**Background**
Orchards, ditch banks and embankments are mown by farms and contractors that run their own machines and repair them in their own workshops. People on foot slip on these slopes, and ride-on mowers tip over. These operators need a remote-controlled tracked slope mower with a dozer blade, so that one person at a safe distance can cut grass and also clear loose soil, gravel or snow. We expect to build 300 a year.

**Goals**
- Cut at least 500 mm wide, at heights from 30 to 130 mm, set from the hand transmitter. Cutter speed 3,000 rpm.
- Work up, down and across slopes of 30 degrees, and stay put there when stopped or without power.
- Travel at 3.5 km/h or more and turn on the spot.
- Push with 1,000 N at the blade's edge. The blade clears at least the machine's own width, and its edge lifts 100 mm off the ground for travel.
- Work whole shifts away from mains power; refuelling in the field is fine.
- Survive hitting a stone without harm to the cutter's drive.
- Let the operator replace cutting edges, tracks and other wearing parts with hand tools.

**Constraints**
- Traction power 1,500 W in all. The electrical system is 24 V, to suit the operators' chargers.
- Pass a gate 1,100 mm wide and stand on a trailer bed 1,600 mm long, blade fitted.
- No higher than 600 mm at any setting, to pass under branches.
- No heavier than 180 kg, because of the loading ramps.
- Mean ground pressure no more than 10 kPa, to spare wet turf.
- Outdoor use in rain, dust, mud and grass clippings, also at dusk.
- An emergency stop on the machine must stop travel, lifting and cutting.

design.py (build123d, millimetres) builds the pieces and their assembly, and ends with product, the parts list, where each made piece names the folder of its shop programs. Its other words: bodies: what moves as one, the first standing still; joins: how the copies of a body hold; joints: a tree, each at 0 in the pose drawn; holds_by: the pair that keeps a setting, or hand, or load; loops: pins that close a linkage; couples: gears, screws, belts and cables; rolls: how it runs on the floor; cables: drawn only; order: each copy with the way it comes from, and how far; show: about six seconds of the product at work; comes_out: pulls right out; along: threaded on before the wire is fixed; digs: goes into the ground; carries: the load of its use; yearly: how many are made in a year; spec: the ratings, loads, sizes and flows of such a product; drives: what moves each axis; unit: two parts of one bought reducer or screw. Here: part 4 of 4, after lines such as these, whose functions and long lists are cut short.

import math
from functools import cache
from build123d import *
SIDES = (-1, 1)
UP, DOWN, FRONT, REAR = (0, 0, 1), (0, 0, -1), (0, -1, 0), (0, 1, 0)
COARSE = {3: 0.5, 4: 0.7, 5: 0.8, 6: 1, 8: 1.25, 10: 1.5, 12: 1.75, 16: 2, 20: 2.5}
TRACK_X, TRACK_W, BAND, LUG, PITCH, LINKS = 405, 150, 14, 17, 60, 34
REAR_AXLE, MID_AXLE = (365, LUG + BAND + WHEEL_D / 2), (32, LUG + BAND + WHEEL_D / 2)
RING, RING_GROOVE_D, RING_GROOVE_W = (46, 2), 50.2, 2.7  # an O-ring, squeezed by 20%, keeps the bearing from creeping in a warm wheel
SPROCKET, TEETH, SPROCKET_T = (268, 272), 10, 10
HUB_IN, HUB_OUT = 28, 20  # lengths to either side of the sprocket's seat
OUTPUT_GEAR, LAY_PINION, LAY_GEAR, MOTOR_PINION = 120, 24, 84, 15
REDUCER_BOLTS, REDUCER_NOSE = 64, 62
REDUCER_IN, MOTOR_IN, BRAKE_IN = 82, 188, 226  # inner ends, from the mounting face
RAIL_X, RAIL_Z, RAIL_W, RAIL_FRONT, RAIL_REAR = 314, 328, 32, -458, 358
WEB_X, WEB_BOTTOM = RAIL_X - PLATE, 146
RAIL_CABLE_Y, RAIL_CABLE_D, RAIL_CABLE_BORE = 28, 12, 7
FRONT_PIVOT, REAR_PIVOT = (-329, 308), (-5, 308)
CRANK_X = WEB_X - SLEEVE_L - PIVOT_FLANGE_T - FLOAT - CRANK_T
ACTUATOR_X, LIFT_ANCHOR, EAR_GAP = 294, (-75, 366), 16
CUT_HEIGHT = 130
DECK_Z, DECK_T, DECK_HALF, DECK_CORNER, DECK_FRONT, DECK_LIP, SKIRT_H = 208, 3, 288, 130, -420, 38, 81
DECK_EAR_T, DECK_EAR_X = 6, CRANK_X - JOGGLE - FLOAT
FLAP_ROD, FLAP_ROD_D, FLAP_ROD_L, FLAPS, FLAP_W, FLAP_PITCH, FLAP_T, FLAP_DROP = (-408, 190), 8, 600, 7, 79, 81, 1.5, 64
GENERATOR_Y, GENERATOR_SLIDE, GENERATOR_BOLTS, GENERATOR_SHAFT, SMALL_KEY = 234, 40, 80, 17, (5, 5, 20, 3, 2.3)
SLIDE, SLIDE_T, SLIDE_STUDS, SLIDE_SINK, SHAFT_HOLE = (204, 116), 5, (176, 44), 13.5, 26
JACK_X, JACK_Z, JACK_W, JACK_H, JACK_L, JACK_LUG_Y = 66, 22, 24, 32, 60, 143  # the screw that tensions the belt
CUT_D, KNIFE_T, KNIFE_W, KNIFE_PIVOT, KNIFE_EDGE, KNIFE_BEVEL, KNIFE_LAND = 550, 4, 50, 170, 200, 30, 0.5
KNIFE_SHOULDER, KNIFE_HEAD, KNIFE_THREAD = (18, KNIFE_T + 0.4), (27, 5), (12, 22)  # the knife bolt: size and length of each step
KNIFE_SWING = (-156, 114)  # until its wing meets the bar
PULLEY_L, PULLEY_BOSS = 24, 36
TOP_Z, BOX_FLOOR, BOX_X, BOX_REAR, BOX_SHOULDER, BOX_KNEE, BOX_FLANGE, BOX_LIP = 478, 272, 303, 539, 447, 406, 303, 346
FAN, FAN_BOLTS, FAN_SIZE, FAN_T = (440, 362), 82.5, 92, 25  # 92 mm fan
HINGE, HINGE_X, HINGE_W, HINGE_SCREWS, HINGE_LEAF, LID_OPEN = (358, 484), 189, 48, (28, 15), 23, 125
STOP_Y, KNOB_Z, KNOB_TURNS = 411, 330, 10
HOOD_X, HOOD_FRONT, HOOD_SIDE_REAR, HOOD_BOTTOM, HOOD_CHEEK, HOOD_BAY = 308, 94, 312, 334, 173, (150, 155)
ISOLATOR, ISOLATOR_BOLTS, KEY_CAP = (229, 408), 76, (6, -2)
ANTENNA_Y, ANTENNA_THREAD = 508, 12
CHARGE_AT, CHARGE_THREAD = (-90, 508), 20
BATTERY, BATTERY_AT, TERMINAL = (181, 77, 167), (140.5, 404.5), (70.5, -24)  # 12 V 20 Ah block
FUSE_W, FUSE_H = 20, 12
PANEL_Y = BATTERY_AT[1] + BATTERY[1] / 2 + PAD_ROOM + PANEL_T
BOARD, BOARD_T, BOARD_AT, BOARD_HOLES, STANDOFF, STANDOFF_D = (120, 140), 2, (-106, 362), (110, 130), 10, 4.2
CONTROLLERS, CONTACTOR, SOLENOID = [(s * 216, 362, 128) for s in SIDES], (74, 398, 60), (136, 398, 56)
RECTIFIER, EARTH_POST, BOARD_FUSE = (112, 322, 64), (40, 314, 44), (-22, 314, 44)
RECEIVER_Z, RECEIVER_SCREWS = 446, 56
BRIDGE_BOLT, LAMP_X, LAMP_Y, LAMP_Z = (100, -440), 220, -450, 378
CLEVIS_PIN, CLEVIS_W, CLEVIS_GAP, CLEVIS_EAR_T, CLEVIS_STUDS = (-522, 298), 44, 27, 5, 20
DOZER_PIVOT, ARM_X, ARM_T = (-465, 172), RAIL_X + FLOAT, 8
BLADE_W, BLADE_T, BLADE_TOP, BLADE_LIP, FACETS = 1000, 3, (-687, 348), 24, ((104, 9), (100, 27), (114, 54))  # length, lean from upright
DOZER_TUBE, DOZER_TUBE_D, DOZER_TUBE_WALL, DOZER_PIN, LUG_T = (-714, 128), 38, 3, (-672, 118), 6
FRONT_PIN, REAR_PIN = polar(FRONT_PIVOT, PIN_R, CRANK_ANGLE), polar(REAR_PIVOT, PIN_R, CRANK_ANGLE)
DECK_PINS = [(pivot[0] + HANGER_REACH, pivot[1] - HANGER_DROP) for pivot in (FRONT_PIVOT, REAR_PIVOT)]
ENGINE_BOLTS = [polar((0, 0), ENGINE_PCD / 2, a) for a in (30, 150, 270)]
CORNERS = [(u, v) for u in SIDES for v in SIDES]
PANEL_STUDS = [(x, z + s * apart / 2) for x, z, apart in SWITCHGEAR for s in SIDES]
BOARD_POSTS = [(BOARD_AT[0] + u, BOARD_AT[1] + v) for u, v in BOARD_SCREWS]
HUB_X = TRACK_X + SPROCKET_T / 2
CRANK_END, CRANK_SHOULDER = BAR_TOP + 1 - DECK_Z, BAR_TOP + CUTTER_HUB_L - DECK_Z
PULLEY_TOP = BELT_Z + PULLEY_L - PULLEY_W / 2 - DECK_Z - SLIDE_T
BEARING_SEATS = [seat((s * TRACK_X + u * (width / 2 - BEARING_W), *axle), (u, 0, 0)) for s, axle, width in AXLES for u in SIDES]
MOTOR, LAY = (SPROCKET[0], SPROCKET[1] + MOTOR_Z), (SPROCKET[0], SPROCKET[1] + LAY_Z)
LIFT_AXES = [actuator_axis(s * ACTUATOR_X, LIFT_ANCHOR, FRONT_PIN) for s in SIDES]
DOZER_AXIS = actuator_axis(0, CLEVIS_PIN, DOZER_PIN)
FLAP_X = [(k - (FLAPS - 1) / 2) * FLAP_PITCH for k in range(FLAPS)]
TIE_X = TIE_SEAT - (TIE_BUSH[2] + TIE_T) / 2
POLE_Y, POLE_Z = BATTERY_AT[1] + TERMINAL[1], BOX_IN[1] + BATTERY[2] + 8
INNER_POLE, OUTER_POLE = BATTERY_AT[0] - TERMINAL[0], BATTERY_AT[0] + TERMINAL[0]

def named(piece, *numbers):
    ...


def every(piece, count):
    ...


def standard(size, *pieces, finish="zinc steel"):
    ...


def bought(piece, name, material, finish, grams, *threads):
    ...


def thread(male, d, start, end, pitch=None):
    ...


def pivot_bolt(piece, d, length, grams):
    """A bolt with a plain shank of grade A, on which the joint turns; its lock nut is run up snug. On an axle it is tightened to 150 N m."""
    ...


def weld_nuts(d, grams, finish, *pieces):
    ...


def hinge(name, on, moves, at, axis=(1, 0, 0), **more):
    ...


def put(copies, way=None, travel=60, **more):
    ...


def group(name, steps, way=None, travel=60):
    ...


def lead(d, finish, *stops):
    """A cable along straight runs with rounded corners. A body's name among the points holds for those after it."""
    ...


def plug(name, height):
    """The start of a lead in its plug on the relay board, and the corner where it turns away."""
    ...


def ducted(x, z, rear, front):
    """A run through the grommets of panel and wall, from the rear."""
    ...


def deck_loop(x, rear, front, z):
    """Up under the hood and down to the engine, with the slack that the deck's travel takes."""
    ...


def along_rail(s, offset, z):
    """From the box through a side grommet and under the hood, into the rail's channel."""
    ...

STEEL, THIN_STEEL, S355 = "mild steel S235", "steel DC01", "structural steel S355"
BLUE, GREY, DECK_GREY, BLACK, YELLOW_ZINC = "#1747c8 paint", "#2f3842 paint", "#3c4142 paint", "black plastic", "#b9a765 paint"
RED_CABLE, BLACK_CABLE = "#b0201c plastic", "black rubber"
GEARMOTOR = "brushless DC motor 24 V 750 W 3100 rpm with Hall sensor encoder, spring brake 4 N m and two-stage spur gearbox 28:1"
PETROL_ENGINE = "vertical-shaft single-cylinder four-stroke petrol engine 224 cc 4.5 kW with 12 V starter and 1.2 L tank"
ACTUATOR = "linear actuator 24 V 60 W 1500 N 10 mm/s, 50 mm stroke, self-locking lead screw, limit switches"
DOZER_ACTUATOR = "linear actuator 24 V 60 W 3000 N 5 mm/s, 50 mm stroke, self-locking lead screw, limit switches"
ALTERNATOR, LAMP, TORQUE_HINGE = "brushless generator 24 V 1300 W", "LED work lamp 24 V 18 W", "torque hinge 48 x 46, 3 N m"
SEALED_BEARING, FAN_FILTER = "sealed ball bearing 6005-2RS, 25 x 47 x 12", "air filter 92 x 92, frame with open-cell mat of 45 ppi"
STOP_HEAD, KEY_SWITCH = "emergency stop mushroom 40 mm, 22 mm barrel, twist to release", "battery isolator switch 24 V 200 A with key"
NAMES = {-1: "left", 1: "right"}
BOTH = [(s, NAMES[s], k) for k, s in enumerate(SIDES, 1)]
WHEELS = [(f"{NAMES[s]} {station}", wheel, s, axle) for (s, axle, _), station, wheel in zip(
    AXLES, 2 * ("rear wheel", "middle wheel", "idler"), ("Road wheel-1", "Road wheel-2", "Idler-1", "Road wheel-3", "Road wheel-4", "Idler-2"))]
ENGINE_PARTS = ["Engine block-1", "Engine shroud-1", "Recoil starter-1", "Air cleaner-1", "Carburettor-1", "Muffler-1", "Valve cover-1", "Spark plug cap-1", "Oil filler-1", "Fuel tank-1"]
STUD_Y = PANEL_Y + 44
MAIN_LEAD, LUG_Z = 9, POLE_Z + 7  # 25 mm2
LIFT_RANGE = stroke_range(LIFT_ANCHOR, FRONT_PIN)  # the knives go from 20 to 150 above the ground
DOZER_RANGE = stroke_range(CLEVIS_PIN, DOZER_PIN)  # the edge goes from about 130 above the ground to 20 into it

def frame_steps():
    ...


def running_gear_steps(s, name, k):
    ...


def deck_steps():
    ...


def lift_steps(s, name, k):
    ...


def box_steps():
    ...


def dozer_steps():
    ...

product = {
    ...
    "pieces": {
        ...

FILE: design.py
        **bought("Track", "rubber track belt 150 x 60 x 34 with steel inserts and cords", "rubber NR", "#25272b rubber", 8200),
        **bought("V-belt", "cogged V-belt AX 28, 13 x 8", "rubber CR", BLACK_CABLE, 80),
        **bought("Reducer case", GEARMOTOR, "aluminium A380", "black paint", 1500, *[thread(False, 10, (0, u * REDUCER_BOLTS / 2, v * REDUCER_BOLTS / 2), (-24, u * REDUCER_BOLTS / 2, v * REDUCER_BOLTS / 2)) for u, v in CORNERS]),
        **bought("Reducer bearing", GEARMOTOR, "bearing steel 100Cr6", "steel", 115),
        **bought("Reducer output shaft", GEARMOTOR, "case-hardening steel 16MnCr5", "steel", 1700, thread(True, 16, (HUB_X + HUB_OUT - WEB_X, 0, 0), (HUB_X + HUB_OUT - WEB_X + 26, 0, 0), 1.5)),
        **bought("Reducer lay shaft", GEARMOTOR, "case-hardening steel 16MnCr5", "steel", 450),
        **bought("Track motor stator", GEARMOTOR, "aluminium 6063-T6", "aluminium", 2200), **bought("Track motor rotor", GEARMOTOR, "steel C45", "steel", 1000),
        **bought("Track motor brake", GEARMOTOR, "aluminium A380", "black paint", 600),
        **bought("Lift actuator", ACTUATOR, "aluminium A380", "#a9a890 paint", 600), **bought("Dozer actuator", DOZER_ACTUATOR, "aluminium A380", "#a9a890 paint", 600),
        **bought("Actuator tube", ACTUATOR, "aluminium 6063-T6", "aluminium", 250), **bought("Actuator rod", ACTUATOR, "stainless steel 304", "stainless steel", 200),
        **bought("Dozer actuator tube", DOZER_ACTUATOR, "aluminium 6063-T6", "aluminium", 250), **bought("Dozer actuator rod", DOZER_ACTUATOR, "stainless steel 304", "stainless steel", 200),
        **bought("Engine block", PETROL_ENGINE, "aluminium A380", "#3d4043 paint", 7000, *[thread(False, 8, (*p, 0), (*p, 20)) for p in ENGINE_BOLTS]),
        **bought("Crankshaft", PETROL_ENGINE, "ductile iron", "steel", 3600, thread(False, 10, (0, 0, CRANK_END), (0, 0, CRANK_END + 30))),
        **bought("Engine shroud", PETROL_ENGINE, "PA6-GF30", "#484c51 plastic", 600), **bought("Recoil starter", PETROL_ENGINE, "steel DC01", "#24272a paint", 650),
        **bought("Air cleaner", PETROL_ENGINE, "PA6", "#41454a plastic", 300), **bought("Carburettor", PETROL_ENGINE, "aluminium A380", "#6d7472 paint", 300),
        **bought("Muffler", PETROL_ENGINE, "steel DC01", "#202124 paint", 850), **bought("Valve cover", PETROL_ENGINE, "steel DC01", "#77797e paint", 120),
        **bought("Spark plug cap", PETROL_ENGINE, "steel DC01", "steel", 40), **bought("Oil filler", PETROL_ENGINE, "PA6", BLACK, 60), **bought("Fuel tank", PETROL_ENGINE, "HDPE", BLACK, 350),
        **bought("Generator", ALTERNATOR, "aluminium A380", "black paint", 2000, *[thread(False, 6, (u * GENERATOR_BOLTS / 2, v * GENERATOR_BOLTS / 2, 0), (u * GENERATOR_BOLTS / 2, v * GENERATOR_BOLTS / 2, 16)) for u, v in CORNERS]),
        **bought("Generator rotor", ALTERNATOR, "steel C45", "steel", 1200, thread(False, 6, (0, 0, PULLEY_TOP - PULLEY_L + 1), (0, 0, PULLEY_TOP - PULLEY_L + 21))),
        **bought("Battery", "sealed lead-acid battery 12 V 20 Ah, M6 terminals", "ABS", "#1d1f22 plastic", 5700, *[thread(False, 6, (s * TERMINAL[0], TERMINAL[1], BATTERY[2] + 8), (s * TERMINAL[0], TERMINAL[1], BATTERY[2] - 8)) for s in SIDES]),
        **{k: v for piece, amps in (("Battery fuse", 200), ("Starter fuse", 80)) for k, v in bought(piece, f"battery terminal fuse 58 V {amps} A", "copper", "#b0201c plastic", 30, thread(True, 6, (0, 0, 0), (0, 0, -10))).items()},
        **bought("Terminal cap", "insulating cap for a stud of 6", "rubber EPDM", BLACK_CABLE, 1), **bought("Board fuse", "covered fuse holder with MIDI fuse 32 V 30 A", "PBT-GF30", BLACK, 25),
        **bought("Charging socket", "charging socket 24 V 30 A, two poles, IP67, with cap", "PA6-GF30", BLACK, 25, thread(True, CHARGE_THREAD, (0, 0, 0), (0, 0, -12), 1.5)),
        **bought("Charging socket nut", "lock nut for glands M20 x 1.5", "PA6-GF30", BLACK, 2, thread(False, CHARGE_THREAD, (0, 0, 0), (0, 0, 5), 1.5)),
        **bought("Lid seal", "self-adhesive closed-cell EPDM foam strip 5 x 3", "foam", BLACK_CABLE, 2),
        **bought("Filter frame", FAN_FILTER, "PA6", BLACK, 10), **bought("Filter mat", FAN_FILTER, "foam", BLACK_CABLE, 1),
        **bought("Battery pad", "self-adhesive EPDM foam strip 30 x 10, 150 long", "foam", BLACK_CABLE, 6),
        **bought("Motor controller", "brushless motor controller 24 V 45 A, 90 A peak, with brake output", "aluminium 6063-T6", "aluminium", 450),
        **bought("Contactor", "contactor 24 V 200 A", "PBT-GF30", BLACK, 300), **bought("Starter solenoid", "starter solenoid relay 24 V coil 150 A", "steel DC01", YELLOW_ZINC, 180),
        **bought("Rectifier", "three-phase rectifier and charge regulator 28 V 50 A", "aluminium A380", "aluminium", 300),
        **bought("Minus terminal post", "terminal post M10, 250 A", "brass C260", BLACK, 50), **bought("Radio receiver", "radio receiver 2.4 GHz 5 V, 10 channels, with a socket for a second antenna", "ASA", BLACK, 25),
        **bought("Antenna", "outside antenna 2.4 GHz, puck 46 x 15, IP67, with coaxial lead", "ASA", BLACK, 35, thread(True, ANTENNA_THREAD, (0, 0, 0), (0, 0, -10), 1)),
        **bought("Fan", "fan 92 x 25, 24 V 3 W", "PBT-GF30", BLACK, 90),
        **bought("LED lamp", LAMP, "aluminium A380", "black paint", 260, thread(False, 8, (0, BRIDGE_BOLT[1] - LAMP_Y, RAIL_Z - LAMP_Z), (0, BRIDGE_BOLT[1] - LAMP_Y, RAIL_Z - LAMP_Z + 18))),
        **bought("Lamp reflector", LAMP, "PC", "chrome", 40),
        **bought("Isolator switch", KEY_SWITCH, "PA6-GF30", BLACK, 110), **bought("Isolator key", KEY_SWITCH, "PA6-GF30", "#d0161c plastic", 15), **bought("Isolator key cap", KEY_SWITCH, "PA6-GF30", BLACK, 5),
        **bought("Emergency stop head", STOP_HEAD, "PA6-GF30", "#e4dc2a plastic", 20, thread(True, 22, (0, 0, 0), (0, 0, -16), 1)),
        **bought("Emergency stop button", STOP_HEAD, "PA6-GF30", "#d0161c plastic", 15),
        **bought("Emergency stop contact block", "stop switch contact block, normally closed, 10 A, with ring nut", "PA6-GF30", BLACK, 30, thread(False, 22, (0, 0, 0), (0, 0, -15), 1)),
        **bought("Hinge base", TORQUE_HINGE, "zinc", "black paint", 45), **bought("Hinge leaf", TORQUE_HINGE, "zinc", "black paint", 40),
        **bought("Lid knob", "star knob screw DIN 6336 M8 x 12", "PA6-GF30", BLACK, 40, thread(True, 8, (0, 0, 0), (0, 0, -12))),
        **bought("Bumper cap", "end cap for tube 40 x 20", "rubber EPDM", BLACK_CABLE, 15),
        **bought("Wall grommet", "grommet 70 x 1.5", "rubber EPDM", BLACK_CABLE, 8), **bought("Panel grommet", "grommet 70 x 3", "rubber EPDM", BLACK_CABLE, 9),
        **bought("Side grommet", "grommet 22 x 1.5", "rubber EPDM", BLACK_CABLE, 2), **bought("Rail grommet", "grommet 12 x 4", "rubber EPDM", BLACK_CABLE, 1),

        **bought("Wheel bearing inner ring", SEALED_BEARING, "bearing steel 100Cr6", "steel", 25), **bought("Wheel bearing outer ring", SEALED_BEARING, "bearing steel 100Cr6", "steel", 55),
        **bought("Pivot bush", "flanged wrapped bush ISO 3547 16 x 18 x 12, bronze with PTFE lining", "phosphor bronze", "bronze", 7),
        **bought("Knife bolt", "shouldered mower knife bolt M12, shoulder 18, 10.9", "alloy steel 42CrMo4", "blackened steel", 52, thread(True, KNIFE_THREAD[0], (0, 0, 3), (0, 0, KNIFE_THREAD[1]))),
        **standard("ORING {}x{}".format(*RING), "Bearing O-ring", finish=BLACK_CABLE),
        **standard(f"STANDOFF M3x{STANDOFF}", "Standoff"), **standard("STUD M4x12", "Switchgear stud"), **standard("CLINCH M5", "Panel nut"), **standard(f"ISO4035 M{ANTENNA_THREAD}x1", "Antenna nut"),
        **pivot_bolt("Axle bolt", 20, 140, 410), **standard("ISO4017 M12x45", "Dozer pivot bolt", finish=YELLOW_ZINC), **standard(f"ISO4017 M8x{JACK_L}", "Jack screw"), **standard("ISO4032 M8", "Jack nut"),
        **pivot_bolt("Rocker pin bolt", 10, 80, 60), **standard("ISO4017 M10x35", "Crank pin bolt", finish=YELLOW_ZINC), **pivot_bolt("Anchor bolt", 10, 45, 39),
        **standard("ISO4017 M12x35", "Hanger bolt, thread lock"), **pivot_bolt("Clevis bolt", 10, 60, 48), **pivot_bolt("Dozer pin bolt", 10, 55, 45),
        **standard("ISO4017 M16x130", "Tension bolt"), **standard("ISO4017 M10x40", "Bumper bolt", finish=YELLOW_ZINC), **standard("ISO4017 M10x30", "Cutter bolt, thread lock"),
        **standard("ISO4017 M10x25", "Reducer bolt, thread lock"), **standard("ISO4017 M10x20", "Blade bolt", finish=BLUE),
        **standard("ISO4017 M8x20", "Sprocket bolt, thread lock", "Engine bolt, thread lock", "Bar bolt, thread lock", "Box bolt"), **standard("ISO10642 M6x20", "Generator bolt, thread lock"),
        **standard("ISO4017 M8x16", "Wall bolt, thread lock", "Hood foot bolt, thread lock", "Lamp bolt, thread lock"), **standard("ISO4017 M8x30", "Bridge bolt"),
        **standard("ISO4017 M6x16", "Pulley bolt, thread lock", "Isolator bolt"),
        **standard("ISO7045 M5x10", "Panel screw, thread lock"), **standard("ISO7045 M4x40", "Fan screw"), **standard("ISO7045 M4x12", "Receiver screw"),
        **standard("ISO7045 M3x8", "Board screw, thread lock"), **standard("ISO10642 M4x16", "Hinge screw, thread lock", finish="blackened steel"),
        **standard("ISO7040 M20", "Axle nut"), **standard("ISO4032 M16", "Tension nut"), **standard("ISO7040 M12", "Pivot nut", "Knife nut", "Dozer pivot nut"),
        **standard("ISO7040 M10", "Tie nut", "Anchor nut", "Bumper nut", "Dozer pin nut", "Blade nut"),
        **standard("ISO7040 M8", "Flap rod nut", "Box nut", "Slide nut", "Bridge nut", "Clevis nut"),
        **standard("ISO7040 M6", "Guard nut", "Hood nut", "Isolator nut"), **standard("ISO10511 M4", "Fan nut", "Receiver nut", "Hinge nut", "Switchgear nut"),
        **standard("ISO7089 M16", "Hub washer", "Pivot washer", "Rocker shim", "Crank shim", "Hanger shim", "Dozer shim"), **standard("ISO7089 M12", "Dozer pivot washer", "Hanger washer"), **standard("ISO7089 M10", "Rod washer", "Tie washer"), **standard("ISO7089 M8", "Slide washer"),
        **standard("ISO7089 M6", "Guard washer", "Hood washer"),
        **bought("Pulley washer", "large washer DIN 440 M6", STEEL, "zinc steel", 7),
        **bought("Castle nut", "castle nut DIN 935 M16 x 1.5", "bolt steel 23MnB4", YELLOW_ZINC, 35, thread(False, 16, (0, 0, 0), (0, 0, 13), 1.5)),
        **bought("Castle nut pin", "spring pin ISO 8752 4 x 28", "spring steel", "zinc steel", 2),
        **weld_nuts(8, 6, BLUE, "Weld nut", "Wall weld nut", "Hood weld nut"), **weld_nuts(4, 1, BLUE, "Hinge weld nut"), **weld_nuts(12, 14, DECK_GREY, "Hanger weld nut"),
        **{k: v for piece in ("Hood stud", "Guard stud") for k, v in bought(piece, "weld stud ISO 13918 M6 x 12", STEEL, "steel", 3, thread(True, 6, (0, 0, 1), (0, 0, 12))).items()},
        **bought("Slide stud", "weld stud ISO 13918 M8 x 20", STEEL, "steel", 8, thread(True, 8, (0, 0, 3), (0, 0, 20))),
        **bought("Weld stud", "weld stud ISO 13918 M8 x 35", STEEL, "steel", 12, thread(True, 8, (0, 0, 3), (0, 0, 35))),
        **bought("Sprocket key", "parallel key DIN 6885 A 8 x 7 x 36", "steel C45", "steel", 15), **bought("Cutter key", "parallel key DIN 6885 A 8 x 7 x 36", "steel C45", "steel", 15),
        **bought("Pulley key", "parallel key DIN 6885 A 5 x 5 x 20", "steel C45", "steel", 4),
    },
    "bodies": {
        "frame": ["Left side plate-1"],
        **{f"{name} sprocket": [f"{piece}-{k}" for piece in ("Sprocket", "Sprocket hub", "Sprocket key", "Hub washer", "Castle nut", "Castle nut pin", "Reducer output shaft")]
           + named("Sprocket bolt, thread lock", *range(4 * k - 3, 4 * k + 1)) for _, name, k in BOTH},
        **{f"{name} lay shaft": [f"Reducer lay shaft-{k}"] for _, name, k in BOTH},
        **{f"{name} rotor": [f"Track motor rotor-{k}"] for _, name, k in BOTH},
        **{name: [wheel] + named("Wheel bearing outer ring", 2 * k + 1, 2 * k + 2) + named("Bearing O-ring", 2 * k + 1, 2 * k + 2) for k, (name, wheel, _, _) in enumerate(WHEELS)},
        "rocker": ["Rocker tube-1", "Left front crank-1", "Right front crank-1"] + [f"{piece}-{k}" for piece in ("Rocker plate", "Front pivot pin", "Pivot washer", "Rocker shim", "Rocker pin bolt", "Spacer", "Rod washer") for k in (1, 2)]
        + [f"{piece}-{k}" for piece in ("Pivot nut", "Tie bush", "Tie nut") for k in (1, 3)] + named("Tie washer", 1, 3, 5, 7),
        **{f"{name} rear crank": [f"{name.title()} rear crank-1", f"Rear pivot pin-{k}", f"Crank shim-{k}", f"Pivot nut-{2 * k}", f"Crank pin bolt-{k}", f"Tie bush-{2 * k}", f"Tie nut-{2 * k}", *named("Tie washer", 2 * k, 2 * k + 4)] for _, name, k in BOTH},
        **{f"{name} tie bar": [f"Tie bar-{k}"] for _, name, k in BOTH},
        **{f"{name} actuator": [f"Lift actuator-{k}", f"Actuator tube-{k}"] for _, name, k in BOTH},
        **{f"{name} rod": [f"Actuator rod-{k}"] for _, name, k in BOTH},
        "deck": ["Deck top-1", "Deck skirt-1", "Flap rod-1", "Belt guard-1", "Generator-1", "Generator slide-1", "Jack lug-1", "Jack screw-1", "Jack nut-1", "V-belt-1", *ENGINE_PARTS, *every("Flap rod nut", 2), *every("Engine bolt, thread lock", 3)]
        + [copy for piece in ("Deck ear", "Hanger bush", "Hanger shim", "Hanger washer", "Hanger bolt, thread lock", "Hanger weld nut", "Guard stud", "Guard washer", "Guard nut",
                              "Slide stud", "Slide washer", "Slide nut", "Generator bolt, thread lock") for copy in every(piece, 4)],
        "cutter": ["Crankshaft-1", "Cutter key-1", "Cutter hub-1", "Cutter bar-1", "Cutter bolt, thread lock-1", *every("Bar bolt, thread lock", 2), *every("Knife bolt", 2), *every("Knife nut", 2)],
        **{f"knife {k}": [f"Knife-{k}"] for k in (1, 2)},
        "generator rotor": ["Generator rotor-1", "Pulley key-1", "Generator pulley-1", "Pulley washer-1", "Pulley bolt, thread lock-1"],
        **{f"flap {k}": [f"Flap-{k}"] for k in range(1, FLAPS + 1)},
        "dozer": ["Dozer blade-1", "Dozer tube-1", "Dozer pin bolt-1", "Dozer pin nut-2", *every("Dozer arm", 2), *every("Backing strap", 2), *every("Dozer lug", 2), *every("Blade bolt", 4), *every("Blade nut", 4)],
        "dozer actuator": ["Dozer actuator-1", "Dozer actuator tube-1"],
        "dozer rod": ["Dozer actuator rod-1"],
        "lid": ["Lid-1", "Emergency stop head-1", "Emergency stop contact block-1", *every("Lid cheek", 2), *every("Hinge leaf", 2), *named("Hinge screw, thread lock", 5, 6, 7, 8), *every("Hinge nut", 4)],
        "lid knob": ["Lid knob-1"],
        "stop button": ["Emergency stop button-1"],
        "isolator key": ["Isolator key-1", "Isolator key cap-1"],
    },
    "joins": [
        # MIG fillet welds
        *[[f"{name.title()} side plate-1", other, "weld"] for _, name, k in BOTH for other in (
            "Front member-1", "Rear member-1", "Rear tube-1", f"Side tube-{k}", f"Horn doubler-{k}", *named("Pivot sleeve", 2 * k - 1, 2 * k), *named("Actuator ear", 2 * k - 1, 2 * k),
            f"Gusset-{k}", *named("Drive rib", 2 * k - 1, 2 * k), *named("Tube end plate", 2 * k - 1, 2 * k), *named("Cable loop", 3 * k - 2, 3 * k - 1, 3 * k))],
        *[[f"Side tube-{k}", other, "weld"] for _, name, k in BOTH for other in (f"{name.title()} beam-1", f"Gusset-{k}", *named("Drive rib", 2 * k - 1, 2 * k), *named("Tube end plate", 2 * k - 1, 2 * k))],
        *[[f"{name.title()} beam-1", other, "weld"] for _, name, k in BOTH for other in (f"Gusset-{k}", *named("Drive rib", 2 * k - 1, 2 * k), *named("Bulkhead", 2 * k - 1, 2 * k))],
        *[["Rocker tube-1", other, "weld"] for other in ("Left front crank-1", "Right front crank-1", *every("Rocker plate", 2))],
        *[["Deck top-1", other, "weld"] for other in ("Deck skirt-1", "Jack lug-1", *every("Deck ear", 4))],
        *[["Dozer tube-1", other, "weld"] for other in every("Dozer arm", 2) + every("Dozer lug", 2)],
        *[[f"Dozer arm-{k}", f"Backing strap-{k}", "weld"] for k in (1, 2)],
        *[["Clevis saddle-1", ear, "weld"] for ear in every("Clevis ear", 2)],
        # Stud and projection welds
        *[[stud, "Deck top-1", "weld"] for stud in every("Guard stud", 4) + every("Slide stud", 4)],
        *[[f"Deck ear-{k}", f"Hanger weld nut-{k}", "weld"] for k in range(1, 5)],
        *[[base, f"{piece}-{k}", "weld"] for _, name, k in BOTH for base, piece in ((f"{name.title()} side plate-1", "Hood weld nut"), ("Rear member-1", "Wall weld nut"))],
        *[["Clevis saddle-1", stud, "weld"] for stud in every("Weld stud", 2)],
        *[[other, "Box shell-1", "weld"] for other in ("Weld nut-1", *every("Hinge weld nut", 4), *every("Hood stud", 2))],
        # TIG stitch welds on thin sheet
        *[["Box shell-1", other, "weld"] for other in ("Lid rest-1", *every("Box side", 2))],
        *[["Lid-1", other, "weld"] for other in every("Lid cheek", 2)],
        *[["Lamp bridge-1", other, "weld"] for other in every("Lamp grille", 2)],
        # Pressed, clinched, snapped and stuck on
        *[[f"Axle collar-{k}", f"Wheel bearing inner ring-{k}", "press"] for k in range(1, len(BEARING_SEATS) + 1)],
        *[[f"Pivot bush-{k + n}", f"Pivot sleeve-{k}", "press"] for k in range(1, 5) for n in (0, 4)],
        *[[f"Terminal cap-{k}", base, "press"] for k, base in enumerate(("Battery fuse-1", "Battery fuse-2", "Starter fuse-1"), 1)],
        ["Lid seal-1", "Lid rest-1", "glue"],
        *[[f"Wheel bearing outer ring-{2 * k + n}", wheel, "press"] for k, (_, wheel, _, _) in enumerate(WHEELS) for n in (1, 2)],
        *[[f"Castle nut pin-{k}", f"Reducer output shaft-{k}", "press"] for k in (1, 2)],
        *[[post, "Gear panel-1", "press"] for post in every("Standoff", len(BOARD_POSTS)) + every("Switchgear stud", len(PANEL_STUDS)) + every("Panel nut", 3)],
        *[[f"Battery pad-{2 * k - n}", base, "glue"] for k in (1, 2) for n, base in enumerate((f"Battery strap-{k}", "Box shell-1"))],
        *[[pad, "Gear panel-1", "glue"] for pad in named("Battery pad", 5, 6)],
        *[[end, "Bumper-1", "press"] for end in every("Bumper cap", 2)],
        *[[ring, "Box shell-1", "snap"] for ring in ("Wall grommet-1", *every("Side grommet", 2))],
        ["Panel grommet-1", "Gear panel-1", "snap"],
        ["Isolator key cap-1", "Isolator key-1", "press"],
        *[[f"Rail grommet-{k}", f"{name.title()} side plate-1", "snap"] for _, name, k in BOTH],
    ],
    "joints": [
        # Idlers and generator also slide in their slots, to tension tracks and belt; they stand bolted tight at their setting
        *[hinge(f"{name} track", "frame", f"{name} sprocket", (s * TRACK_X, *SPROCKET)) for s, name, _ in BOTH],
        *[hinge(f"{name} lay shaft", "frame", f"{name} lay shaft", (s * (WEB_X - 50), *LAY)) for s, name, _ in BOTH],
        *[hinge(f"{name} rotor", "frame", f"{name} rotor", (s * (WEB_X - 130), *MOTOR)) for s, name, _ in BOTH],
        *[hinge(name, "frame", name, (s * TRACK_X, *axle)) for name, _, s, axle in WHEELS],
        *[hinge(f"{name} actuator swing", "frame", f"{name} actuator", (s * ACTUATOR_X, *LIFT_ANCHOR)) for s, name, _ in BOTH],
        {"name": "deck lift", "type": "slide", "on": "left actuator", "moves": "left rod", "at": [-ACTUATOR_X, *FRONT_PIN], "axis": LIFT_AXES[0].z_dir, "range": LIFT_RANGE},
        {"name": "right lift rod", "type": "slide", "on": "right actuator", "moves": "right rod", "at": [ACTUATOR_X, *FRONT_PIN], "axis": LIFT_AXES[1].z_dir,
         "range": LIFT_RANGE, "holds_by": ["Actuator tube-2", "Actuator rod-2"]},
        hinge("rocker", "frame", "rocker", (0, *FRONT_PIVOT)),
        hinge("deck hanger", "rocker", "deck", (0, *DECK_PINS[0])),
        *[hinge(f"{name} rear crank", "frame", f"{name} rear crank", (s * CRANK_X, *REAR_PIVOT)) for s, name, _ in BOTH],
        *[hinge(f"{name} tie bar", "rocker", f"{name} tie bar", (s * TIE_X, *FRONT_PIN)) for s, name, _ in BOTH],
        hinge("cutter", "deck", "cutter", (0, 0, DECK_Z), DOWN),
        # Centrifugal force holds the knives out
        *[hinge(f"knife {k}", "cutter", f"knife {k}", (s * KNIFE_PIVOT, 0, CUT_HEIGHT), UP, range=list(KNIFE_SWING), holds_by="load") for s, _, k in BOTH],
        hinge("generator", "deck", "generator rotor", (0, GENERATOR_Y, DECK_Z), DOWN),
        *[hinge(f"flap {k}", "deck", f"flap {k}", (x, *FLAP_ROD), slack=True) for k, x in enumerate(FLAP_X, 1)],
        hinge("dozer actuator swing", "frame", "dozer actuator", (0, *CLEVIS_PIN)),
        {"name": "dozer lift", "type": "slide", "on": "dozer actuator", "moves": "dozer rod", "at": [0, *DOZER_PIN], "axis": DOZER_AXIS.z_dir, "range": DOZER_RANGE},
        hinge("dozer arms", "frame", "dozer", (0, *DOZER_PIVOT)),
        hinge("lid", "frame", "lid", (0, *HINGE), range=[0, LID_OPEN], after={"lid knob": 360 * KNOB_TURNS}, holds_by=["Hinge base-1", "Hinge leaf-1"]),
        {"name": "lid knob", "type": "screw", "on": "frame", "moves": "lid knob", "at": [0, BOX_REAR, KNOB_Z], "axis": REAR, "pitch": COARSE[8], "range": [0, 360 * KNOB_TURNS], "comes_out": True},
        {"name": "stop button", "type": "slide", "on": "lid", "moves": "stop button", "at": [0, STOP_Y, TOP_Z], "axis": DOWN, "range": [0, 4],
         "holds_by": ["Emergency stop head-1", "Emergency stop button-1"]},
        hinge("isolator key", "frame", "isolator key", (ISOLATOR[0], HOOD_FRONT, ISOLATOR[1]), FRONT, range=[-90, 0], holds_by=["Isolator switch-1", "Isolator key-1"]),
    ],
    "loops": [
        *[{"between": [f"{name} rod", "rocker"], "at": [s * ACTUATOR_X, *FRONT_PIN], "axis": [1, 0, 0]} for s, name, _ in BOTH],
        *[{"between": [f"{name} tie bar", f"{name} rear crank"], "at": [s * TIE_X, *REAR_PIN], "axis": [1, 0, 0]} for s, name, _ in BOTH],
        *[{"between": [f"{name} rear crank", "deck"], "at": [s * DECK_EAR_X, *DECK_PINS[1]], "axis": [1, 0, 0]} for s, name, _ in BOTH],
        {"between": ["dozer rod", "dozer"], "at": [0, *DOZER_PIN], "axis": [1, 0, 0]},
    ],
    "couples": [
        *[{"follows": f"{name} lay shaft", "drive": f"{name} track", "ratio": -OUTPUT_GEAR / LAY_PINION, "between": [f"Reducer lay shaft-{k}", f"Reducer output shaft-{k}"], "unit": True} for _, name, k in BOTH],
        *[{"follows": f"{name} rotor", "drive": f"{name} lay shaft", "ratio": -LAY_GEAR / MOTOR_PINION, "between": [f"Track motor rotor-{k}", f"Reducer lay shaft-{k}"], "unit": True} for _, name, k in BOTH],
        *[{"follows": name, "drive": f"{NAMES[s]} track", "between": [wheel, f"Sprocket-{1 + (s > 0)}"], "belt": f"Track-{1 + (s > 0)}"} for name, wheel, s, _ in WHEELS],
        {"follows": "generator", "drive": "cutter", "between": ["Generator pulley-1", "Cutter hub-1"], "belt": "V-belt-1"},
    ],
    "drives": [
        *[{"joint": f"{name} track", "by": [f"Track motor stator-{k}", f"Track motor rotor-{k}"], "rated": 60, "peak": 130, "speed": 666, "brake": True} for _, name, k in BOTH],
        {"joint": "deck lift", "by": ["Actuator tube-1", "Actuator rod-1"], "rated": 1500, "peak": 1500, "speed": 10, "brake": True},
        {"joint": "dozer lift", "by": ["Dozer actuator tube-1", "Dozer actuator rod-1"], "rated": 3000, "peak": 3000, "speed": 5, "brake": True},
        {"joint": "cutter", "by": ["Engine block-1", "Crankshaft-1"], "rated": 12, "peak": 14, "speed": 18000},
    ],
    # Supply rails
    #   24 V, 200 A, on 25 mm2: two batteries in series, a terminal fuse on each plus pole, isolator, contactor. Both track motors at their peak take 160 A.
    #   28 V, 46 A: generator and rectifier, to the main fuse ahead of the isolator, so that turning the key off stops the engine too. The batteries cover climbs.
    #   12 V, 60 A for seconds: the tap between the batteries, through an 80 A fuse and the starter solenoid to the starter. The series link's lug lies on the pole itself, under this fuse.
    #   24 V, 30 A: behind the isolator through the board fuse, to the relay board and the charging socket; the pack is charged with the key on and the fans running.
    #   24 V, 15 A on the board, with branch fuses: lift 6.3 A, dozer 4 A, lamps 2.5 A; fans, coils and logic 2.5 A. 5 V, 0.5 A: its converter, for its controller and the receiver.
    # Loads and inputs
    #   Track motors, 37 A each, with Hall sensors and brake: a motor controller each, by one 12 mm cable; speed, direction and enable come from the board.
    #   Lift actuators, 2.5 A each: relays K1 and K2. Dozer actuator, 2.5 A: K3 and K4. Two cores each; their limit switches are inside.
    #   Lamps, 0.75 A each: K5. Starter solenoid: K6. Ignition: K7 earths it when it drops. Contactor coil: K8. Fans: on with the board.
    #   Receiver: one lead to the board for its 5 V and its signal, and a coaxial lead to the antenna under the box.
    #   The stop button feeds the relay coils: pressed, it drops the contactor and all actuators, lets the brakes close and earths the ignition.
    "cables": [
        lead(MAIN_LEAD, RED_CABLE, (FUSE_W / 2 - INNER_POLE, POLE_Y, LUG_Z), (INNER_POLE - 7, POLE_Y, POLE_Z - 4)),
        lead(MAIN_LEAD, RED_CABLE, (OUTER_POLE - FUSE_W / 2, POLE_Y, LUG_Z), (150, POLE_Y, LUG_Z), (100, 397, 458), (25, 398, 458), *ducted(24, 2, 406, 186), (150, 184, 416), (ISOLATOR[0] - 4, 141, ISOLATOR[1] + 12)),
        lead(MAIN_LEAD, RED_CABLE, (ISOLATOR[0] - 4, 141, ISOLATOR[1] - 12), (150, 194, 392), (34, 196, 372), (34, 290, 372), *ducted(20, -10, STUD_Y, 335)[::-1], (CONTACTOR[0] - 4, STUD_Y, CONTACTOR[1] + 12)),
        lead(MAIN_LEAD, BLACK_CABLE, (7 - OUTER_POLE, POLE_Y, POLE_Z - 2), (-150, POLE_Y, POLE_Z), (-100, 397, 456), (-25, 398, 456), (-20, 392, 383), *ducted(-16, -2, 512, 440)[::-1], (EARTH_POST[0] - 3, 512, EARTH_POST[1] + 4)),
        lead(MAIN_LEAD, RED_CABLE, (CONTACTOR[0] + 4, STUD_Y, CONTACTOR[1] - 12), (110, STUD_Y, SOLENOID[1]), (160, STUD_Y, SOLENOID[1]), (212, STUD_Y, 408)),
        lead(MAIN_LEAD, RED_CABLE, (CONTACTOR[0] - 4, STUD_Y, CONTACTOR[1] - 12), (40, 525, 390), (-60, 525, 396), (-170, STUD_Y, 408), (-212, STUD_Y, 408)),
        lead(MAIN_LEAD, BLACK_CABLE, (EARTH_POST[0] + 5, 512, EARTH_POST[1]), (170, 512, 316), (212, STUD_Y, 316)),
        lead(MAIN_LEAD, BLACK_CABLE, (EARTH_POST[0] - 5, 504, EARTH_POST[1]), (-212, STUD_Y, 316)),
        lead(MAIN_LEAD, RED_CABLE, (CONTACTOR[0] - 3, STUD_Y, CONTACTOR[1] + 9), (40, 494, 350), (BOARD_FUSE[0] + 10, PANEL_Y + 18, BOARD_FUSE[1] + 10)),
        *[lead(12, BLACK_CABLE, (s * 203, 509, 378), *ducted(s * 12, 17, 509, MOTOR[0]), (s * (WEB_X - BRAKE_IN - 8), *MOTOR)) for s in SIDES],
        lead(12, "#d8501c plastic", (RECTIFIER[0] - 10, 495, RECTIFIER[1] + 14), *ducted(0, 0, 496, 306), (0, 306, 464), (0, 196, 464), "deck", (0, GENERATOR_Y, DECK_Z + SLIDE_T + 116)),
        lead(MAIN_LEAD, RED_CABLE, (RECTIFIER[0] + 5, 493, RECTIFIER[1] + 20), (164, 477, 372), (164, 459, 460), (196, 412, 460), (OUTER_POLE - 4, POLE_Y + FUSE_W / 2, LUG_Z)),
        lead(MAIN_LEAD, BLACK_CABLE, (RECTIFIER[0] - 10, 494, EARTH_POST[1]), (EARTH_POST[0] + 5, 494, EARTH_POST[1])),
        lead(7, RED_CABLE, (INNER_POLE + FUSE_W / 2, POLE_Y, LUG_Z), (112, POLE_Y, 468), (124, 420, 468), (130, 462, 458), (SOLENOID[0] + 2, STUD_Y + 2, SOLENOID[1] + 13)),
        lead(7, RED_CABLE, (SOLENOID[0] - 2, STUD_Y + 2, SOLENOID[1] - 13), (100, 529, 368), *ducted(-13, -19, 529, 324), *deck_loop(-64, 312, 208, DECK_Z + 70), (-68, 134, DECK_Z + 70)),
        lead(7, BLACK_CABLE, (EARTH_POST[0] - 5, 510, EARTH_POST[1] - 3), (4, 516, 312), *ducted(0, -23, 506, 322), *deck_loop(64, 312, 216, DECK_Z + 83), (70, 132, DECK_Z + 88)),
        lead(3, BLACK_CABLE, *plug("ignition", 41), *ducted(10, -22, 502, 338), *deck_loop(57, 330, 226, DECK_Z + 90), (55, 132, DECK_Z + 89)),
        lead(4, RED_CABLE, *plug("supply", 28), (-46, 487, 350), (BOARD_FUSE[0] - 10, PANEL_Y + 18, BOARD_FUSE[1] - 8)),
        lead(4, RED_CABLE, (CHARGE_AT[0], CHARGE_AT[1] - 4, BOX_FLOOR + 20), (CHARGE_AT[0] + 10, 490, 304), (BOARD_FUSE[0] - 10, PANEL_Y + 18, BOARD_FUSE[1] - 12)),
        lead(4, BLACK_CABLE, (CHARGE_AT[0], CHARGE_AT[1] + 4, BOX_FLOOR + 20), (CHARGE_AT[0] + 20, 522, 306), (10, 522, 306), (EARTH_POST[0], PANEL_Y + 62, EARTH_POST[1])),
        lead(4, BLACK_CABLE, *plug("supply", 34), (-40, 494, 330), (EARTH_POST[0] - 5, 488, EARTH_POST[1])),
        lead(4, BLACK_CABLE, *plug("contactor", 24), (CONTACTOR[0] - 30, 483, 352), (CONTACTOR[0] - 14, 482, CONTACTOR[1] - 18)),
        lead(4, BLACK_CABLE, *plug("starter", 73), (SOLENOID[0] + 26, 533, 372), (SOLENOID[0] + 26, 502, 372), (SOLENOID[0] + 16, 482, 384)),
        lead(4, BLACK_CABLE, *plug("stop", 56), *ducted(-25, 6, 516, 434), (-39, 428, 370), (-39, 428, 305), (-39, 392, 305), "lid", (-39, 402, 448), (-18, STOP_Y, 448)),
        lead(4, BLACK_CABLE, *plug("receiver", 60), *ducted(0, 27, 519, 322), (0, 322, RECEIVER_Z), (0, RAIL_REAR - 15, RECEIVER_Z)),
        lead(3, BLACK_CABLE, (0, ANTENNA_Y, BOX_FLOOR + 10), (0, ANTENNA_Y, 300), *ducted(-24, -13, 516, 344), (-24, 344, 414), (-18, 349, RECEIVER_Z - 14)),
        *[lead(5, BLACK_CABLE, *plug(f"{name} drive", 60), (s * 170, 522, 336), (s * 206, STUD_Y, 342)) for s, name, _ in BOTH],
        *[lead(3, BLACK_CABLE, *plug(f"{name} fan", 72), (s * 286, 527, 345), (s * 286, FAN[0] + FAN_SIZE / 2, 345)) for s, name, _ in BOTH],
        *[lead(5, BLACK_CABLE, *plug(f"{name} lift", 46), *along_rail(s, -5, 296), (s * ACTUATOR_X, RAIL_CABLE_Y, 296), (s * ACTUATOR_X, RAIL_CABLE_Y, 372), (s * ACTUATOR_X, -30, 414),
               f"{name} actuator", axis.from_local_coords((0, 48, 12))) for (s, name, _), axis in zip(BOTH, LIFT_AXES)],
        *[lead(4, BLACK_CABLE, *plug(f"{name} lamp", 58), *along_rail(s, 5, 288), (s * 303, -372, 288), (s * 270, -402, 300), (s * 270, -405, LAMP_Z), (s * 270, LAMP_Y + 15, LAMP_Z)) for s, name, _ in BOTH],

        lead(5, BLACK_CABLE, *plug("dozer", 53), *along_rail(1, 0, 280), (298, -400, 280), (270, -432, 292), (130, -436, 290), (100, -462, 272), (76, -500, 284),
             "dozer actuator", DOZER_AXIS.from_local_coords((44, -8, 32)), DOZER_AXIS.from_local_coords((27, -8, 32))),
    ],
    "order": [
        *group("frame weldment", frame_steps()), put(every("Rail grommet", 2), UP),
        *[put(named("Pivot bush", 2 * k - 1 + n, 2 * k + n), (s * way, 0, 0), 20) for s, _, k in BOTH for n, way in ((0, -1), (4, 1))],
        *[put([f"LED lamp-{k}", f"Lamp reflector-{k}"], UP) for k in (1, 2)], put(every("Lamp bolt, thread lock", 2), DOWN), put(named("Spacer", 3, 4), UP),
        *group("bumper", [put("Bumper-1"), put(every("Bumper cap", 2) + every("Crush sleeve", 4), REAR)], FRONT, 120), put(every("Bumper bolt", 4), FRONT), put(every("Bumper nut", 4), REAR),
        *group("lamp carrier", [put("Lamp bridge-1"), put(every("Lamp grille", 2), FRONT)], UP, 120), put(every("Bridge bolt", 2), UP), put(every("Bridge nut", 2), DOWN),
        *group("clevis", [put("Clevis saddle-1"), put(every("Weld stud", 2), REAR), put(every("Clevis ear", 2), FRONT)], FRONT), put(every("Clevis nut", 2), REAR),
        *group("box", box_steps(), REAR, 200),
        put(every("Wall bolt, thread lock", 2), REAR, 25),
        put(every("Battery", 2), UP, 220), *[step for k in (1, 2) for step in group(f"battery strap {k}", [put(f"Battery strap-{k}"), put(f"Battery pad-{2 * k}", DOWN, 200)], UP, 220)],
        put(every("Box bolt", 4), UP, 220), put(every("Box nut", 4), DOWN, 20),
        *[step for side in BOTH for step in running_gear_steps(*side)],
        *[step for s, _, k in BOTH for step in (
            put([f"Lift actuator-{k}", f"Actuator tube-{k}", f"Actuator rod-{k}"], UP, 150), put(f"Anchor bolt-{k}", (-s, 0, 0), 50), put(f"Anchor nut-{k}", (s, 0, 0)))],
        *group("deck", deck_steps(), DOWN, 480),
        *group("rocker", [put("Rocker tube-1")] + [put(f"{name.title()} front crank-1", (s, 0, 0), 140) for s, name, _ in BOTH] + [put(f"Rocker plate-{k}", (s, 0, 0)) for s, _, k in BOTH], UP, 300),
        *[step for side in BOTH for step in lift_steps(*side)], put(every("Track", 2), in_place="wound"),
        *group("hood", [put("Hood-1"), put("Isolator switch-1", REAR), put(["Isolator key-1", "Isolator key cap-1"], FRONT), put(every("Isolator bolt", 2), FRONT), put(every("Isolator nut", 2), REAR)], UP, 200),
        put(every("Hood washer", 2), UP), put(every("Hood nut", 2) + every("Hood foot bolt, thread lock", 2), UP),
        put(every("Battery fuse", 2) + ["Starter fuse-1"], UP), put(every("Terminal cap", 3), UP),
        *group("lid", [*group("lid weldment", [put("Lid-1")] + [put(f"Lid cheek-{k}", (s, 0, 0)) for s, _, k in BOTH]),
                       put(["Emergency stop head-1", "Emergency stop button-1"], UP), put("Emergency stop contact block-1", DOWN),
                       put(["Hinge base-1", "Hinge leaf-1"], UP), put(["Hinge base-2", "Hinge leaf-2"], UP), put(named("Hinge screw, thread lock", 5, 6, 7, 8), UP), put(every("Hinge nut", 4), DOWN)], UP, 220),
        put(named("Hinge screw, thread lock", 1, 2, 3, 4), UP), put("Lid knob-1", REAR),
        put(["Dozer actuator-1", "Dozer actuator tube-1", "Dozer actuator rod-1"], DOZER_AXIS.z_dir), put("Clevis bolt-1", (-1, 0, 0), 70), put("Dozer pin nut-1", (1, 0, 0)),
        *group("dozer", dozer_steps(), FRONT, 100),
        put(every("Dozer shim", 2), DOWN, 50),
        *[step for s, _, k in BOTH for step in (put(f"Hanger bush-{k + 4}", (s, 0, 0), 25), put(f"Dozer pivot bolt-{k}", (-s, 0, 0), 50),
                                               put(f"Dozer pivot washer-{k}", (s, 0, 0), 25), put(f"Dozer pivot nut-{k}", (s, 0, 0), 25))],
        put("Dozer pin bolt-1", (-1, 0, 0)), put("Dozer pin nut-2", (1, 0, 0)),
    ],
    "rolls": {"along": FRONT, "wheels": [[name, wheel] for name, wheel, _, axle in WHEELS if axle == REAR_AXLE], "driven_by": "left rear wheel"},
    "show": [
        {"move": {"deck lift": -30, "cutter": 1440}, "seconds": 1.5},
        {"move": {"left track": 360, "right track": 360, "cutter": 3600}, "seconds": 2, "steady": True},
        {"move": {"dozer lift": 28, "deck lift": 5, "cutter": 5040}, "seconds": 1.5},
        {"move": {"left track": 720, "right track": 720, "cutter": 6480}, "seconds": 1.5, "steady": True},
    ],
    "digs": ["Dozer blade-1"],
    "carries": [{"on": ["Dozer blade-1"], "newtons": 1000, "way": REAR}],
    "spec": {"grams": 155000, "size": [BLADE_W, None, None], "volts": 24, "watts": 1500, "use": "vehicle, outdoor", "rpm": 3000},
}
